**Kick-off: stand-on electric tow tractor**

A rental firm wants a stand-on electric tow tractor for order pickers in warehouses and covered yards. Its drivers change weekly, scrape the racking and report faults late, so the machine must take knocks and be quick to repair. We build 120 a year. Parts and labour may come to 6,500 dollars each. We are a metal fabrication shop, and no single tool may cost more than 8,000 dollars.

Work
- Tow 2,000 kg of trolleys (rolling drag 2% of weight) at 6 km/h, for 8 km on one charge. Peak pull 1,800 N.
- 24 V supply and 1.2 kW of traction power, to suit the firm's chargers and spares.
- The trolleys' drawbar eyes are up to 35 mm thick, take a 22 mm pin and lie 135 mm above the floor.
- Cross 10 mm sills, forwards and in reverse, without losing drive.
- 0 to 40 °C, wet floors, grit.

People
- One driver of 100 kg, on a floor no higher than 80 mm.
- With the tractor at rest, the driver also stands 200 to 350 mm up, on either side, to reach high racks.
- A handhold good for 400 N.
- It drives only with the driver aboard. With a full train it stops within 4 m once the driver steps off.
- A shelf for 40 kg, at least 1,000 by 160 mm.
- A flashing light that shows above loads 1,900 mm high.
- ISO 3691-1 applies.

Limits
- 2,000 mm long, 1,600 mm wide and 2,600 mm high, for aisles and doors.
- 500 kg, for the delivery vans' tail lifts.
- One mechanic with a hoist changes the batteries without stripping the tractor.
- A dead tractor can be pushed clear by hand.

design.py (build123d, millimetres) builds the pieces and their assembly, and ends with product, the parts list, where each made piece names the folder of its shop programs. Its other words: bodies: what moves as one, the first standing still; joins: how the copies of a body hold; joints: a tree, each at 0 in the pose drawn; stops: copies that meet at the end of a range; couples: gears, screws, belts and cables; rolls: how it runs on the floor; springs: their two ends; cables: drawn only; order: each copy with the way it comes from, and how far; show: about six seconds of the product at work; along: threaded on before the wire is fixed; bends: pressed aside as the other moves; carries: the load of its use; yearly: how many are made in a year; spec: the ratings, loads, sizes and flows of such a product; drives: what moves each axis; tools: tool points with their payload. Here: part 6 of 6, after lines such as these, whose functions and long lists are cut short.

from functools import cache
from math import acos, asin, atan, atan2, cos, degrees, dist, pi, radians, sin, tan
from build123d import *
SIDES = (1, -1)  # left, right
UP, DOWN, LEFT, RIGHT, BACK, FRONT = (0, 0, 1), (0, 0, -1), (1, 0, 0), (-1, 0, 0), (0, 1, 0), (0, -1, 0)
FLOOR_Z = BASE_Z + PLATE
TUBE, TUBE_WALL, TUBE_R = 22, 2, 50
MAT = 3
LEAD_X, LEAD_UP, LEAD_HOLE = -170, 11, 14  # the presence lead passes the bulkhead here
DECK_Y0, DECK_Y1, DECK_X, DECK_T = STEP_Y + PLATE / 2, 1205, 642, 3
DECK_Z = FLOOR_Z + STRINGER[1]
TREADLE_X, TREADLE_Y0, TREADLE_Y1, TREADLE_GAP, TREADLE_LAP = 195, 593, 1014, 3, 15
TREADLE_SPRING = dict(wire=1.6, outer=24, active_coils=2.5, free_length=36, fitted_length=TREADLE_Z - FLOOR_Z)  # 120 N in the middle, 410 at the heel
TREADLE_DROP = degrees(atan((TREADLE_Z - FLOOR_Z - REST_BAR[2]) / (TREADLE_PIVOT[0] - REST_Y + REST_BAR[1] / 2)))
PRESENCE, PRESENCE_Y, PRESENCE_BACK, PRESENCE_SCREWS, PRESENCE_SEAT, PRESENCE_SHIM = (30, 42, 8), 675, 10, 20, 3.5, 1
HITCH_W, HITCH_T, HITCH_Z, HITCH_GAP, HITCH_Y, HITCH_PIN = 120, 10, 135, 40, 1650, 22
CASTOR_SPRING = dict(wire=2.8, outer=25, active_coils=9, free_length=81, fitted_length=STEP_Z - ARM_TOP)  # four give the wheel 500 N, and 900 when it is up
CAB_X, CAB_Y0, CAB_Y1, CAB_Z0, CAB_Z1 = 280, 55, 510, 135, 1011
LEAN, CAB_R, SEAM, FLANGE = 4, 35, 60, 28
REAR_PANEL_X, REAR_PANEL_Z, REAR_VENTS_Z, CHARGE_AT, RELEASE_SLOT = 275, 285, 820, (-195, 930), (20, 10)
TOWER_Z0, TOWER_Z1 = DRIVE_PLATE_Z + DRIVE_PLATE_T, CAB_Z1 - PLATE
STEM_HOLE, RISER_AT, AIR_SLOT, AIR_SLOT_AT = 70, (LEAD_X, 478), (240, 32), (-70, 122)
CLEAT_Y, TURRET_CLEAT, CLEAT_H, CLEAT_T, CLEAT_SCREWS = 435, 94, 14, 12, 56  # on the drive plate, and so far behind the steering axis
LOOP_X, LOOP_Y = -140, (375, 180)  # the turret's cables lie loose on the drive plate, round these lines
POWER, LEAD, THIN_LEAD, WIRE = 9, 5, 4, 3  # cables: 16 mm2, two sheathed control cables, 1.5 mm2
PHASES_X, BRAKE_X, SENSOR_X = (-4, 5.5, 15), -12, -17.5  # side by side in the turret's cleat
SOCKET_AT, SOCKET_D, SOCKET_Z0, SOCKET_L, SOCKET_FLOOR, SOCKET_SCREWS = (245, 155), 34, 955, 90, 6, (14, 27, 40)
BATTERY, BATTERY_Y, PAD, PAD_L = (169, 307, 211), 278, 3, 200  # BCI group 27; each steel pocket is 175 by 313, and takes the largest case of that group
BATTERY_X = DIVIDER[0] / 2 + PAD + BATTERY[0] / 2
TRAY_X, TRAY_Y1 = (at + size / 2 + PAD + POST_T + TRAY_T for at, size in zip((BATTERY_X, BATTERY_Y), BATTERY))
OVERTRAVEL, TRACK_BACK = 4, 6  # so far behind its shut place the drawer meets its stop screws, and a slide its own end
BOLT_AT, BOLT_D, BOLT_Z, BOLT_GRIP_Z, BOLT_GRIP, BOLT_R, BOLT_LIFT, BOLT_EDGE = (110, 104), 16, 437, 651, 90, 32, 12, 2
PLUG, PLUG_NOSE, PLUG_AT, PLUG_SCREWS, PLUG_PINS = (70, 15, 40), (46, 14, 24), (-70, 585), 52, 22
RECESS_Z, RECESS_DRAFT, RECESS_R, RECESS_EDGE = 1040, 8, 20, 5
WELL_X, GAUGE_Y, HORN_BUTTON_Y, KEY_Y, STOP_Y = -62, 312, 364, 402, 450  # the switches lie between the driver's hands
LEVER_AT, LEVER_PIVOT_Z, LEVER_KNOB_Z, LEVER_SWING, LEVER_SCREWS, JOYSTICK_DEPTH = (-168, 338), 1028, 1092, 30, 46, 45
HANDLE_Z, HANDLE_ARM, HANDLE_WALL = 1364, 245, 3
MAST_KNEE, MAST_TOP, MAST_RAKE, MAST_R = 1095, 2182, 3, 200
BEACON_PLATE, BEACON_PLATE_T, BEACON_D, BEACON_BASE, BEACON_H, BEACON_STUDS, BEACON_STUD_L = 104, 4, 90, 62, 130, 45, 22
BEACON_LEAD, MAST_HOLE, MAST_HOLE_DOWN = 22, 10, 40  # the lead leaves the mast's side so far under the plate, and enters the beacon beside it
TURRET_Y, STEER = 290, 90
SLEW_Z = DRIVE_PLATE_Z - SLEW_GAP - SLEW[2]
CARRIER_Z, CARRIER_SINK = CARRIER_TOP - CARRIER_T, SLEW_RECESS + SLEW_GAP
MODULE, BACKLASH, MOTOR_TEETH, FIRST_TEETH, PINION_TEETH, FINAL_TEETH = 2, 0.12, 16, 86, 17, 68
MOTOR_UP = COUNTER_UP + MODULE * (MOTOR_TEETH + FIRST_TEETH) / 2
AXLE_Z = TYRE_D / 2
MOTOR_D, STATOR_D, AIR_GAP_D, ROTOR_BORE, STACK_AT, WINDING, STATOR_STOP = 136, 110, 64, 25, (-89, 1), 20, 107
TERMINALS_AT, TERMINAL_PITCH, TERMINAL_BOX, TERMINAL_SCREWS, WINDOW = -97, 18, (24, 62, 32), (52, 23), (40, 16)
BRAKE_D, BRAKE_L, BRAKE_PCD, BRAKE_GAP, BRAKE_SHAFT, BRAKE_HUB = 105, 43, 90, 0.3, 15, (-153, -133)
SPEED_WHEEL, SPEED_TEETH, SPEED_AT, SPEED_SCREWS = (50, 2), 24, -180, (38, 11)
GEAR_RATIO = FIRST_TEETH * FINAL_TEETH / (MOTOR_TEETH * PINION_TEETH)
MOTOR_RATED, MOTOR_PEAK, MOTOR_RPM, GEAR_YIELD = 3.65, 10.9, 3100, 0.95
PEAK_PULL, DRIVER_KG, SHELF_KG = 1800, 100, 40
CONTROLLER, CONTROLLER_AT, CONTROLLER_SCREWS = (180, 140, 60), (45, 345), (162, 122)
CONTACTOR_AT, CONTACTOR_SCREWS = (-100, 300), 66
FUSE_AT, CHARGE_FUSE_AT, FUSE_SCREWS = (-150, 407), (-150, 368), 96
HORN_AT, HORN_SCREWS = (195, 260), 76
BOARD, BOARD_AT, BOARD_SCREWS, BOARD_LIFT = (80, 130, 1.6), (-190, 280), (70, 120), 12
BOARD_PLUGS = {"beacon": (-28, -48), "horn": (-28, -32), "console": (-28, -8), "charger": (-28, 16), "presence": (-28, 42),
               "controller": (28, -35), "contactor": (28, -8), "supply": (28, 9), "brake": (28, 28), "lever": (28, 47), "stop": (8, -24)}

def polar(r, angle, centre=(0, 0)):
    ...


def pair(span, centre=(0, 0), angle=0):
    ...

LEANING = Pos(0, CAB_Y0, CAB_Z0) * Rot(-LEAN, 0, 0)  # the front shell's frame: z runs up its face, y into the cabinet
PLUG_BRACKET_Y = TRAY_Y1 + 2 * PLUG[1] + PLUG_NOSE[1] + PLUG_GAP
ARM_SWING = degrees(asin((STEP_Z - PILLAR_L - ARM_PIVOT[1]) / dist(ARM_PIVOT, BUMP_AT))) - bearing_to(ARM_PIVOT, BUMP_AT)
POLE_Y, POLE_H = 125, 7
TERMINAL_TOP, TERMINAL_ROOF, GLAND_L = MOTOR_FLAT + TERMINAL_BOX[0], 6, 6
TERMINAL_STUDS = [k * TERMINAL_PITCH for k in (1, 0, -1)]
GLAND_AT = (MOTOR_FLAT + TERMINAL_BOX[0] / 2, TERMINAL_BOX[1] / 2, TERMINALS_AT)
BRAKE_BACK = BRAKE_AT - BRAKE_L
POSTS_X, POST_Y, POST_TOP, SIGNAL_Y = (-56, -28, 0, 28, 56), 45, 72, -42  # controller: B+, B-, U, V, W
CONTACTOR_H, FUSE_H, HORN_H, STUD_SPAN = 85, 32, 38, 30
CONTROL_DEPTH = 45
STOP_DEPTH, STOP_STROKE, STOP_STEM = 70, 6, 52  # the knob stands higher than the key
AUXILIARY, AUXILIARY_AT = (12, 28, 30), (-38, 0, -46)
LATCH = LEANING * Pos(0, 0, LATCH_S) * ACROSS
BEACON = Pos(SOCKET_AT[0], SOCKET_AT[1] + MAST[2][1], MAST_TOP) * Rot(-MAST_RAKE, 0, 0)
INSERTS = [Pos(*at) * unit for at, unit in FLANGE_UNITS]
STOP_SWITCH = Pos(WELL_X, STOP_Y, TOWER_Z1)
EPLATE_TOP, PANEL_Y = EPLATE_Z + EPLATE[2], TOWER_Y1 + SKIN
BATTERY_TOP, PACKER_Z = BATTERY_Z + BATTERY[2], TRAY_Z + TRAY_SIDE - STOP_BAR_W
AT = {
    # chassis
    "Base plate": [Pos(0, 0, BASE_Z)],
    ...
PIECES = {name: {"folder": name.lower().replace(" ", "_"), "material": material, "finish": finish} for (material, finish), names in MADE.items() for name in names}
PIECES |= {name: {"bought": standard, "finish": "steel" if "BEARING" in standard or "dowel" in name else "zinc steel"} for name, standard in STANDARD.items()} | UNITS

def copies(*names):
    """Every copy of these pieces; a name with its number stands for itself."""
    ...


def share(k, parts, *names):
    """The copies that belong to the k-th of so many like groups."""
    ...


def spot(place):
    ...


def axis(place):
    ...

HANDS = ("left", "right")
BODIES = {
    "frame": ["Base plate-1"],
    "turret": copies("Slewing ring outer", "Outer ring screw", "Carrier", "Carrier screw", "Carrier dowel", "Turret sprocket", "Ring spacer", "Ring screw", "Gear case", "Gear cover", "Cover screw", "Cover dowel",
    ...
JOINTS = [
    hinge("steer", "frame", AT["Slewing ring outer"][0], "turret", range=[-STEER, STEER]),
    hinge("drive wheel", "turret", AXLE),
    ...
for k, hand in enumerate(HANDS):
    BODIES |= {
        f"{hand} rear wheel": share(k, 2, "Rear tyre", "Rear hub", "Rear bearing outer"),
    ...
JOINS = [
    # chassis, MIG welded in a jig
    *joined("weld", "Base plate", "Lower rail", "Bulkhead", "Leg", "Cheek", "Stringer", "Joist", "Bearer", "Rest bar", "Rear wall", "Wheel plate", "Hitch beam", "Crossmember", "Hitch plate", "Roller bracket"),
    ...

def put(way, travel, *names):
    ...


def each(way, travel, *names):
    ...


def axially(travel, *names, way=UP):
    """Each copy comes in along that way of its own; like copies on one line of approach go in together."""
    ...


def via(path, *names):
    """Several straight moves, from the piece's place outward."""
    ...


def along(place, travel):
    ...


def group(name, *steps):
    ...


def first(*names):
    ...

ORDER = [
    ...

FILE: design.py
    # tower with the steering
    group("tower", first("Drive plate"), *each(UP, 40, "Stop pin-1", "Stop pin-2"), *each(UP, 120, "Drawer rail", "Plug bracket", "Buffer lug", "Striker", "Left upright", "Right upright", "Rear upright"),
          put(RIGHT, 60, "Ledge-1"), put(LEFT, 60, "Ledge-2"), put(FRONT, 60, "Socket stay"), put(UP, 30, "Top plate"), put(UP, 100, "Socket"),
          put(DOWN, 30, "Stop sleeve", "Lead grommet-2"), put(UP, 20, "Riser grommet"), put(DOWN, 80, "Stop switch", "Stop plunger"), *axially(15, "Stop switch screw"),
          *[via([along(place, 110), [-60, 0, 0], [0, 200, 0]], f"Flange housing-{k + 1}", f"Flange insert-{k + 1}") for k, place in enumerate(INSERTS)],
          *axially(40, "Column foot screw", "Column head screw", "Wheel bearing screw", "Flange nut"), via([[0, 0, -30], [0, -40, 0], [150, 0, 0]], "Column sprocket"), put(UP, 700, "Column"), put(UP, 150, "Wheel shaft"),
          *axially(15, "Sprocket key-1", "Sprocket key-3", way=LEFT), axially(15, "Sprocket key-2", way=LEFT)[0] | {"aside": {"Column sprocket-1": [0, 0, -30]}},
          *axially(60, "Small sprocket"), {"put": copies("Shaft clip"), "in_place": "opened"}, *axially(10, "Collar screw", "Sprocket screw"), *axially(15, "Hub key", way=LEFT),
          put(DOWN, 100, "@turret"), *axially(30, "Inner ring washer", "Inner ring screw"),
          {"put": copies("Lower chain"), "in_place": "opened"}, {"put": copies("Upper chain"), "in_place": "opened"}, *axially(60, "Chain shoe", "Shoe post", "Shoe screw", "Shoe bolt", "Shoe washer", "Shoe nut"),
          *each(UP, 20, *share(0, 2, "Cable cleat")), *axially(40, *share(0, 2, "Cleat screw")), put(FRONT, 30, "Battery plug"), *axially(25, "Plug screw"),
          *axially(45, "Drawer buffer", "Drawer stop screw", "Drawer stop nut"), via([[0, 13, 0], [0, 0, 50]], "Buffer nut"),
          put(UP, 70, "Joystick body", "Joystick lever"), *axially(20, "Joystick screw")),
    put(UP, 450, "@tower"), *[via([[0, 0, 35], [80 * s, 0, 0]], *share(k, 2, name)) for name in ("Tower washer", "Tower screw") for k, s in enumerate(SIDES)],
    # electrics
    group("electrics", first("Electrics plate"), put(UP, 30, "Controller", "Contactor", "Main fuse", "Charge fuse", "Horn", "Board spacer"), put(UP, 30, "Interface board"), *axially(25, "Controller screw", "Unit screw", "Board screw")),
    via([[0, 0, 5], [600, 0, 0]], "@electrics"), *[via([[0, 0, 15], [60 * s, 0, 0]], *share(k, 2, "Electrics plate screw")) for k, s in enumerate(SIDES)],
    # battery drawer
    group("collar", first("Bolt collar"), put(UP, 80, "Bolt spring")),
    group("drawer", first("Tray"), put(UP, 200, "Battery stop", "Battery divider"), via([[0, 0, 30], [0, 40, 0], [0, 0, 250]], "Bolt block"), put(FRONT, 30, "Hatch"), via([[0, 40, 0], [0, 0, 250]], "Bolt guide"), via([[-40, 0, 0], [0, 0, 30], [0, 50, 0], [0, 0, 250]], "@collar"),
          put(axis(LATCH), 30, "Latch body", "Latch spindle"), *axially(20, "Latch nut"),
          *axially(20, "Latch cam", way=DOWN), *axially(20, "Cam screw"), put(BACK, 20, "Battery socket"), *axially(20, "Battery socket screw"),
          *[put(way, 30, *share(k, 2, "Slide runner", "Slide track")) for k, way in enumerate((LEFT, RIGHT))], *axially(20, "Runner screw"),
          put(UP, 200, "Battery pad"), put(UP, 260, "Battery"), *axially(40, "Battery clamp", "Clamp screw")),
    put(FRONT, 450, "@drawer"), *[via([[0, 0, 60], [12 * s, 0, 0], [0, 450, 0]], copy) for k, s in enumerate(SIDES) for copy in share(k, 2, "Slide shim", "Thin slide shim")],
    *axially(100, "Track screw"), put(UP, 130, "Drawer bolt"), via([[-20, 0, 0], [0, 0, 250]], "Bolt screw"),
    # cabinet and console
    group("shell", first("Front shell"), *[via([along(AT["Shell nut"][0], 8), [-60 * s, 0, 0], [0, 100, 0]], *share(k, 2, "Shell nut")) for k, s in enumerate(SIDES)]),
    put(UP, 950, "@shell") | {"turn": {"at": spot(LEANING), "axis": LEFT, "angle": 2 * LEAN}},
    *[via([along(AT["Shell screw"][0], 60), [60 * s, 0, 0]], *share(k, 2, "Shell screw")) for k, s in enumerate(SIDES)],
    group("console", first("Console"), put(UP, 60, "Key switch", "Horn button", "Charge gauge"), *axially(50, "Control nut-1", "Control nut-2", "Gauge nut")),
    put(UP, 40, "Console spacer"), put(UP, 120, "@console"), *axially(70, "Console screw", "Stop knob", "Wheel hub"),
    group("handwheel", first("Steering wheel"), put(UP, 30, "Spinner pin", "Spinner knob"), *axially(30, "Spinner screw")),
    put(UP, 40, "@handwheel"), *axially(40, "Hub screw", "Wheel centre screw", "Lever knob"), put(UP, 60, "Hoop"), *axially(20, "Hoop screw"),
    group("mast", first("Mast"), *axially(20, "Beacon plate"), put(axis(BEACON), 40, "Beacon base", "Beacon lens"), *axially(30, "Beacon nut")),
    put(UP, 180, "@mast"), put(UP, 180, "Handle"), *axially(30, "Handle plug", "Handle screw"), via([[-70, 0, 0], [0, 0, -80], [0, 420, 0]], "Mast screw"),
    # rear and side panels, mats, pin
    group("rear panel", first("Rear panel"), put(BACK, 60, "Charging socket"), *axially(50, "Control nut-3")),
    put(BACK, 100, "@rear panel"), *axially(15, "Rear panel screw"),

    *[step for k, (s, hand) in enumerate(zip(SIDES, HANDS)) for step in (
        group(f"{hand} panel", first(f"{hand.title()} panel"), put([-s, 0, 0], 30, *share(k, 2, "Panel hook"))), via([[5 * s, 5, 0], [0, 0, 150], [100 * s, 0, 0]], f"@{hand} panel"))],
    *axially(20, "Side panel screw", "Panel fastener"),
    put(UP, 20, "Step mat", "Shelf mat", "Deck mat", "Treadle mat"), put(UP, 100, "Hitch pin"), put(LEFT, 40, "Catch body", "Catch pin"),
]


# ================================================================ Cables
def cable(d, colour, *points):
    """A run through these corners, each rounded to a little over three diameters. A body's name applies to the points after it."""
    run, body = [], "frame"
    for point in points:
        if isinstance(point, str):
            body = point
        else:
            run.append((body, Vector(*point)))
    ways = [(b - a).normalized() for (_, a), (_, b) in zip(run, run[1:])]
    through = [(*run[0], ways[0])]
    for (before, _), (body, corner), a, b in zip(run, run[1:], ways, ways[1:]):
        back = max(3.3 * d * tan(radians(a.get_angle(b) / 2)), d)
        through += [(before, corner - a * back, a)] * ((corner - a * back - through[-1][1]).dot(a) > 4) + [(body, corner + b * back, b)]
    through.append((*run[-1], ways[-1]))
    return {"d": d, "finish": f"{colour} rubber", "through": [[body, list(point), list(way)] for body, point, way in through]}


def rising(x, y, z, to):
    """From a terminal straight up to a lane."""
    return (x, y, z), (x, y, to)


def from_board(plug, lane, aside=0):
    x, y = BOARD_PLUGS[plug]
    return rising(BOARD_AT[0] + x, BOARD_AT[1] + y + aside, EPLATE_TOP + BOARD_LIFT + BOARD[2], EPLATE_TOP + lane)


def to_well(y, lane):
    return rising(WELL_X, y, RECESS_Z - CONTROL_DEPTH, EPLATE_TOP + lane)[::-1]


def to_socket(aside, above, lane):
    x, y, z = CHARGE_AT[0] + aside, PANEL_Y - CONTROL_DEPTH, CHARGE_AT[1] + above
    return (x, y - 35, EPLATE_TOP + lane), (x, y - 35, z), (x, y, z)


def post(k, lane, aside=0):
    return rising(CONTROLLER_AT[0] + POSTS_X[k], CONTROLLER_AT[1] + POST_Y + aside, EPLATE_TOP + POST_TOP, EPLATE_TOP + lane)


def signal(x, lane):
    return rising(CONTROLLER_AT[0] + x, CONTROLLER_AT[1] + SIGNAL_Y, EPLATE_TOP + POST_TOP, EPLATE_TOP + lane)


def stem(x, drop, out):
    """Down behind the drawer, through the frame's cleat, round a loose loop, down the slewing ring and out through the turret's cleat, where it lies at x.

    The 0.7 m between the cleats take the steering's quarter turn each way, at 130 degrees a metre."""
    lane = x if x in PHASES_X else x - LEAD  # the thin leads lie clear of the phases' wider bends
    near, far, side = LOOP_Y[0] + lane, LOOP_Y[1] - lane, LOOP_X - lane
    loop = [(*corner, UNDER_TRAY) for corner in ((-x, drop), (-x, near), (side, near), (side, far), (x, far))]
    return *loop, "turret", *[(x, TURRET_Y + y, z) for y, z in ((-16, UNDER_TRAY), (-6, SLEW_Z + 6), (60, UNDER_CARRIER), (out + x, UNDER_CARRIER))]


def by_motor(station, back, above):
    return station, TURRET_Y + back, AXLE_Z + MOTOR_UP + above


UNDER_TRAY, UNDER_CARRIER, PHASE_DROP, LEAD_DROP, PHASE_OUT, LEAD_OUT = TOWER_Z0 + CLEAT_H, CARRIER_Z - CLEAT_H, 490, 475, 170, 136
POLE_Z, PLUG_TOP = BATTERY_TOP + POLE_H + POWER / 2, PLUG_AT[1] + PLUG[2] / 2
STOP_STUDS = [(x, y, TOWER_Z1 - STOP_DEPTH) for x, y in pair(STUD_SPAN, (WELL_X, STOP_Y))]
PINS_X = [x for x, _ in pair(PLUG_PINS, PLUG_AT)]
FUSE_STUDS, CHARGE_STUDS = ([(x, y, EPLATE_TOP + FUSE_H) for x, y in pair(2 * STUD_SPAN, at)] for at in (FUSE_AT, CHARGE_FUSE_AT))
CONTACTOR_STUDS = [(x, y, EPLATE_TOP + CONTACTOR_H) for x, y in pair(STUD_SPAN, CONTACTOR_AT, 90)]
STUD_OUT, BRAKE_LEAD_X, SENSOR_LEAD_X, LEAD_UP_MOTOR = TERMINAL_TOP + 10, BRAKE_BACK + 10, BRAKE_BACK - 3.5, UNDER_CARRIER - AXLE_Z - MOTOR_UP
WINDING_OUT, TAIL = STATOR_D / 2 - 5, 7
LEAD_Z, PRESENCE_LEAD_Y, LEAD_LEAVES = FLOOR_Z + 4, PRESENCE_Y - 15, MAST_HOLE_DOWN + (TUBE - HANDLE_WALL) / 2

# Rails
#   24 V traction, 65 A rated and 130 A peak (200 A in the motor's phases): two monoblocs in series > drawer plug > 100 A fuse > stop switch > contactor > controller, on 16 mm2.
#   24 V control, 3 A: from the stop switch's output > J1 of the interface board > 5 A fuse > key switch.
#   24 V run, 1.4 A: key switch > the board's relay > the stop switch's auxiliary contact > both coils and the controller's inhibit input.
#     The stop switch thus drops the contactor and sets the brake even when a generating motor keeps the control rail alive through the contactor.
#     The relay's coil is fed through the charging socket's break contact: with a charger plugged in the contactor stays open and the brake stays on.
#   5 V, 20 mA, and 12 V, 20 mA: from the controller, for the travel lever and the speed sensor.
#   Charging, 20 A: socket > 30 A fuse > main fuse, and socket > B-, on 4 mm2.
# Loads and inputs
#   Motor: controller U, V, W; three 16 mm2 cables through the slewing ring. Thermistor and speed sensor: controller's signal plug; one lead of six cores to the terminal box.
#   Brake, 1 A, and contactor coil, 0.33 A: run rail and the controller's two low-side outputs; a lead each. The brake's diode has a 16 V clamp in series, so that it sets at once.
#   Travel lever: controller's throttle input through the board. Horn: its button. Beacon and gauge: key switch.
#   Presence sensor: make and break output to two inputs of the controller, which drives only while they differ and only after it has seen the treadle up since key-on.
CABLES = [
    cable(POWER, "black", "drawer", *[(s * BATTERY_X, BATTERY_Y - POLE_Y, POLE_Z) for s in SIDES]),
    *[cable(POWER, colour, "drawer", (s * BATTERY_X, BATTERY_Y + POLE_Y, POLE_Z), *rising(x, TRAY_Y1 + PLUG[1] / 2, PLUG_TOP, POLE_Z)[::-1]) for s, x, colour in zip(SIDES, PINS_X, ("red", "black"))],
    cable(POWER, "red", *rising(PINS_X[0], PLUG_BRACKET_Y - PLUG[1] / 2, PLUG_TOP, EPLATE_TOP + 70), *rising(*FUSE_STUDS[0], EPLATE_TOP + 70)[::-1]),
    cable(POWER, "red", *rising(*FUSE_STUDS[1], EPLATE_TOP + 140), *rising(*STOP_STUDS[1], EPLATE_TOP + 140)[::-1]),
    cable(POWER, "red", *rising(*STOP_STUDS[0], EPLATE_TOP + 160), *rising(*CONTACTOR_STUDS[0], EPLATE_TOP + 160)[::-1]),
    cable(POWER, "red", *rising(*CONTACTOR_STUDS[1], EPLATE_TOP + 140), *post(0, 140)[::-1]),
    cable(POWER, "black", *rising(PINS_X[1], PLUG_BRACKET_Y - PLUG[1] / 2, PLUG_TOP, EPLATE_TOP + 125), *post(1, 125)[::-1]),
    *[cable(POWER, "orange", *post(k, 115), (CONTROLLER_AT[0] + POSTS_X[k], PHASE_DROP, EPLATE_TOP + 115), *stem(x, PHASE_DROP, PHASE_OUT), by_motor(TERMINALS_AT, STUD_OUT, above))
      for k, x, above in zip((4, 3, 2), PHASES_X, TERMINAL_STUDS)],
    # the winding's sleeved tails and its thermistor, through the window
    *[cable(TAIL, "white", "turret", by_motor(TERMINALS_AT, WINDING_OUT, above / 2), by_motor(TERMINALS_AT, TERMINAL_TOP - TERMINAL_ROOF, 0.8 * above)) for above in TERMINAL_STUDS],
    cable(2, "grey", "turret", by_motor(TERMINALS_AT, WINDING_OUT - 2, 15), by_motor(TERMINALS_AT, GLAND_AT[0], 20)),
    # thermistor and speed sensor, brake
    cable(LEAD, "grey", *signal(-14, 98), (CONTROLLER_AT[0] - 14, LEAD_DROP, EPLATE_TOP + 98), *stem(SENSOR_X, LEAD_DROP, LEAD_OUT), by_motor(-60, LEAD_OUT + SENSOR_X, LEAD_UP_MOTOR),
          by_motor(TERMINALS_AT, GLAND_AT[0], LEAD_UP_MOTOR), by_motor(TERMINALS_AT, GLAND_AT[0], GLAND_AT[1] + GLAND_L)),
    cable(THIN_LEAD, "grey", "turret", by_motor(TERMINALS_AT - TERMINAL_BOX[2] / 2, 76, -12), by_motor(SENSOR_LEAD_X, 76, -12), *[by_motor(SENSOR_LEAD_X, back, -SPEED_SCREWS[0]) for back in (50, 17)]),
    cable(LEAD, "black", *from_board("brake", 95), (-120, LEAD_DROP - 25, EPLATE_TOP + 95), (-BRAKE_X, LEAD_DROP, EPLATE_TOP + 85), *stem(BRAKE_X, LEAD_DROP, LEAD_OUT),
          by_motor(BRAKE_LEAD_X, LEAD_OUT + BRAKE_X, LEAD_UP_MOTOR), by_motor(BRAKE_LEAD_X, *polar(BRAKE_D / 2, 25))),
    # interface board
    cable(WIRE, "red", *from_board("supply", 110, -2), *rising(CONTACTOR_STUDS[0][0] - 4, *CONTACTOR_STUDS[0][1:], EPLATE_TOP + 110)[::-1]),
    cable(WIRE, "black", *from_board("supply", 104, 2), *post(1, 104, -6)[::-1]),
    cable(8, "grey", *from_board("controller", 120), *signal(-32, 120)[::-1]),
    cable(THIN_LEAD, "black", *from_board("contactor", 35), (CONTACTOR_AT[0] - 20, CONTACTOR_AT[1], EPLATE_TOP + 35)),
    cable(THIN_LEAD, "yellow", *from_board("stop", 207), *rising(*spot(STOP_SWITCH * Pos(*AUXILIARY_AT)), EPLATE_TOP + 207)[::-1]),
    cable(LEAD, "grey", *from_board("lever", 190), (*LEVER_AT, EPLATE_TOP + 220), (*LEVER_AT, CAB_Z1 - JOYSTICK_DEPTH)),
    *[cable(LEAD, "black", *from_board("console", lane, aside), *to_well(y, lane)) for y, lane, aside in ((KEY_Y, 185, 0), (HORN_BUTTON_Y, 200, 7), (GAUGE_Y, 215, -7))],
    cable(LEAD, "black", *from_board("horn", 150), *rising(HORN_AT[0] - 50, HORN_AT[1], EPLATE_TOP + 10, EPLATE_TOP + 150)[::-1], (HORN_AT[0] - 20, HORN_AT[1], EPLATE_TOP + 10)),
    cable(THIN_LEAD, "grey", *from_board("beacon", 170), *rising(*SOCKET_AT, MAST_KNEE, EPLATE_TOP + 170)[::-1],
          *[spot(BEACON * Pos(-out, 0, z)) for out, z in ((0, -LEAD_LEAVES), (BEACON_LEAD, BEACON_LEAD - LEAD_LEAVES), (BEACON_LEAD, BEACON_PLATE_T))]),
    cable(THIN_LEAD, "grey", *from_board("presence", 60), (RISER_AT[0] - 33, FUSE_AT[1] + 20, EPLATE_TOP + 60), (*RISER_AT, EPLATE_TOP + 60), (*RISER_AT, FLOOR_Z + LEAD_UP),
          (LEAD_X, DECK_Y0 + 15, FLOOR_Z + LEAD_UP), (LEAD_X, TREADLE_Y0 - 15, LEAD_Z), (LEAD_X, PRESENCE_LEAD_Y, LEAD_Z), (-15, PRESENCE_LEAD_Y, LEAD_Z)),
    # charging socket
    cable(4.5, "red", *rising(*CHARGE_STUDS[0], EPLATE_TOP + 60), *rising(FUSE_STUDS[1][0] + 4, *FUSE_STUDS[1][1:], EPLATE_TOP + 60)[::-1]),
    cable(4.5, "red", *rising(*CHARGE_STUDS[1], EPLATE_TOP + 150), *to_socket(-4, -2, 150)),
    cable(4.5, "black", *post(1, 175, 6), *to_socket(4, -2, 175)),
    cable(THIN_LEAD, "grey", *from_board("charger", 221), *to_socket(0, 5, 221)[1:]),
]

product = {
    "name": "Stand-on electric tow tractor",
    "yearly": 120,
    "pieces": PIECES,
    "bodies": BODIES,
    "joins": JOINS,
    "joints": JOINTS,
    "stops": [
        {"joint": "steer", "at": STEER, "between": ["Carrier-1", "Stop sleeve-1"]},
        {"joint": "steer", "at": -STEER, "between": ["Carrier-1", "Stop sleeve-2"]},
        {"joint": "treadle", "at": 0, "between": ["Treadle arm-1", "Deck plate-1"]},
        {"joint": "treadle", "at": TREADLE_DROP, "between": ["Treadle-1", "Rest bar-1"]},
        {"joint": "drawer", "at": -OVERTRAVEL, "between": ["Tray-1", "Drawer stop screw-1"]},
        {"joint": "drawer catch", "at": 0, "between": ["Bolt collar-1", "Bolt block-1"]},
        {"joint": "drawer catch", "at": BOLT_LIFT, "between": ["Bolt collar-1", "Bolt guide-1"]},
        *[{"joint": f"{hand} castor lift", "at": 0, "between": [f"{hand.title()} arm-1", f"Droop washer-{k + 1}"]} for k, hand in enumerate(HANDS)],
        *[{"joint": f"{hand} castor lift", "at": ARM_SWING, "between": [f"Castor screw-{4 * k + 1}", f"Castor pillar-{4 * k + 1}"]} for k, hand in enumerate(HANDS)],
    ],
    "couples": [
        {"follows": "countershaft", "drive": "drive wheel", "ratio": -FINAL_TEETH / PINION_TEETH, "between": ["Countershaft-1", "Final gear-1"]},
        {"follows": "rotor", "drive": "countershaft", "ratio": -FIRST_TEETH / MOTOR_TEETH, "between": ["Motor pinion-1", "First gear-1"]},
        {"follows": "column", "drive": "steer", "between": ["Small sprocket-1", "Turret sprocket-1"], "belt": "Lower chain-1"},
        {"follows": "steering wheel", "drive": "column", "between": ["Small sprocket-2", "Column sprocket-1"], "belt": "Upper chain-1"},
    ],
    "springs": [
        *[{"copy": f"Treadle spring-{k + 1}", "from": ["frame", spot(p)], "to": ["treadle", spot(p * Pos(0, 0, TREADLE_SPRING["fitted_length"]))]} for k, p in enumerate(AT["Treadle spring"])],
        *[{"copy": f"Castor spring-{k + 1}", "from": [f"{HANDS[k // 4]} castor lift", spot(p)], "to": ["frame", spot(p * Pos(0, 0, CASTOR_SPRING["fitted_length"]))]} for k, p in enumerate(AT["Castor spring"])],
        {"copy": "Bolt spring-1", "from": ["drawer catch", spot(AT["Bolt spring"][0])], "to": ["drawer", spot(AT["Bolt guide"][0])]},
    ],
    "bends": [["Treadle mat-1", "Deck plate-1"]],
    "drives": [{"joint": "drive wheel", "by": ["Stator-1", "Rotor-1"], "rated": round(MOTOR_RATED * GEAR_RATIO * GEAR_YIELD), "peak": round(MOTOR_PEAK * GEAR_RATIO * GEAR_YIELD),
                "speed": MOTOR_RPM * 6 / GEAR_RATIO, "brake": True}],
    "rolls": {"along": FRONT, "driven_by": "drive wheel",
              "wheels": [["drive wheel", "Drive tyre-1"], *[[f"{hand} {kind.lower()} wheel", f"{kind} tyre-{k + 1}"] for kind in ("Rear", "Castor") for k, hand in enumerate(HANDS)]]},
    "cables": CABLES,
    "order": ORDER,
    "show": [
        {"move": {"treadle": TREADLE_DROP, "travel lever": 25}, "seconds": 0.6},
        {"move": {"drive wheel": 400}, "seconds": 1.8, "steady": True},
        {"move": {"travel lever": 0, "steer": 70, "left castor swivel": 50, "right castor swivel": 50}, "seconds": 1.2},
        {"move": {"steer": -70, "left castor swivel": -50, "right castor swivel": -50}, "seconds": 1.4},
        {"move": {"steer": 0, "left castor swivel": 0, "right castor swivel": 0, "travel lever": -20}, "seconds": 0.8},
        {"move": {"drive wheel": 0}, "seconds": 1.5},
        {"move": {"travel lever": 0, "treadle": 0, "latch": 90, "drawer catch": BOLT_LIFT}, "seconds": 0.5},
        {"move": {"drawer": 300}, "seconds": 1},
    ],
    "tools": [{"on": "Treadle mat-1", "at": [0, (TREADLE_Y0 + TREADLE_Y1) / 2, DECK_Z + DECK_T + MAT], "payload_kg": DRIVER_KG},
              {"on": "Shelf mat-1", "at": spot(AT["Shelf mat"][0] * Pos(0, 0, MAT)), "payload_kg": SHELF_KG}],
    "carries": [*[{"on": [copy], "newtons": 10 * DRIVER_KG} for copy in ("Treadle mat-1", "Deck mat-1", "Step mat-1")], {"on": ["Shelf mat-1"], "newtons": 10 * SHELF_KG}],
    "spec": {
        "grams": 385000,
        "volts": 24,
        "watts": 1200,
        "loads": [
            {"on": "Hitch pin-1", "newtons": PEAK_PULL, "way": BACK, "at": [0, HITCH_Y, HITCH_Z]},
            {"on": "Handle-1", "newtons": 400, "way": BACK, "at": [HANDLE_ARM / 2 - SOCKET_AT[0], SOCKET_AT[1], HANDLE_Z]},  # the driver holds on
        ],
    },
}
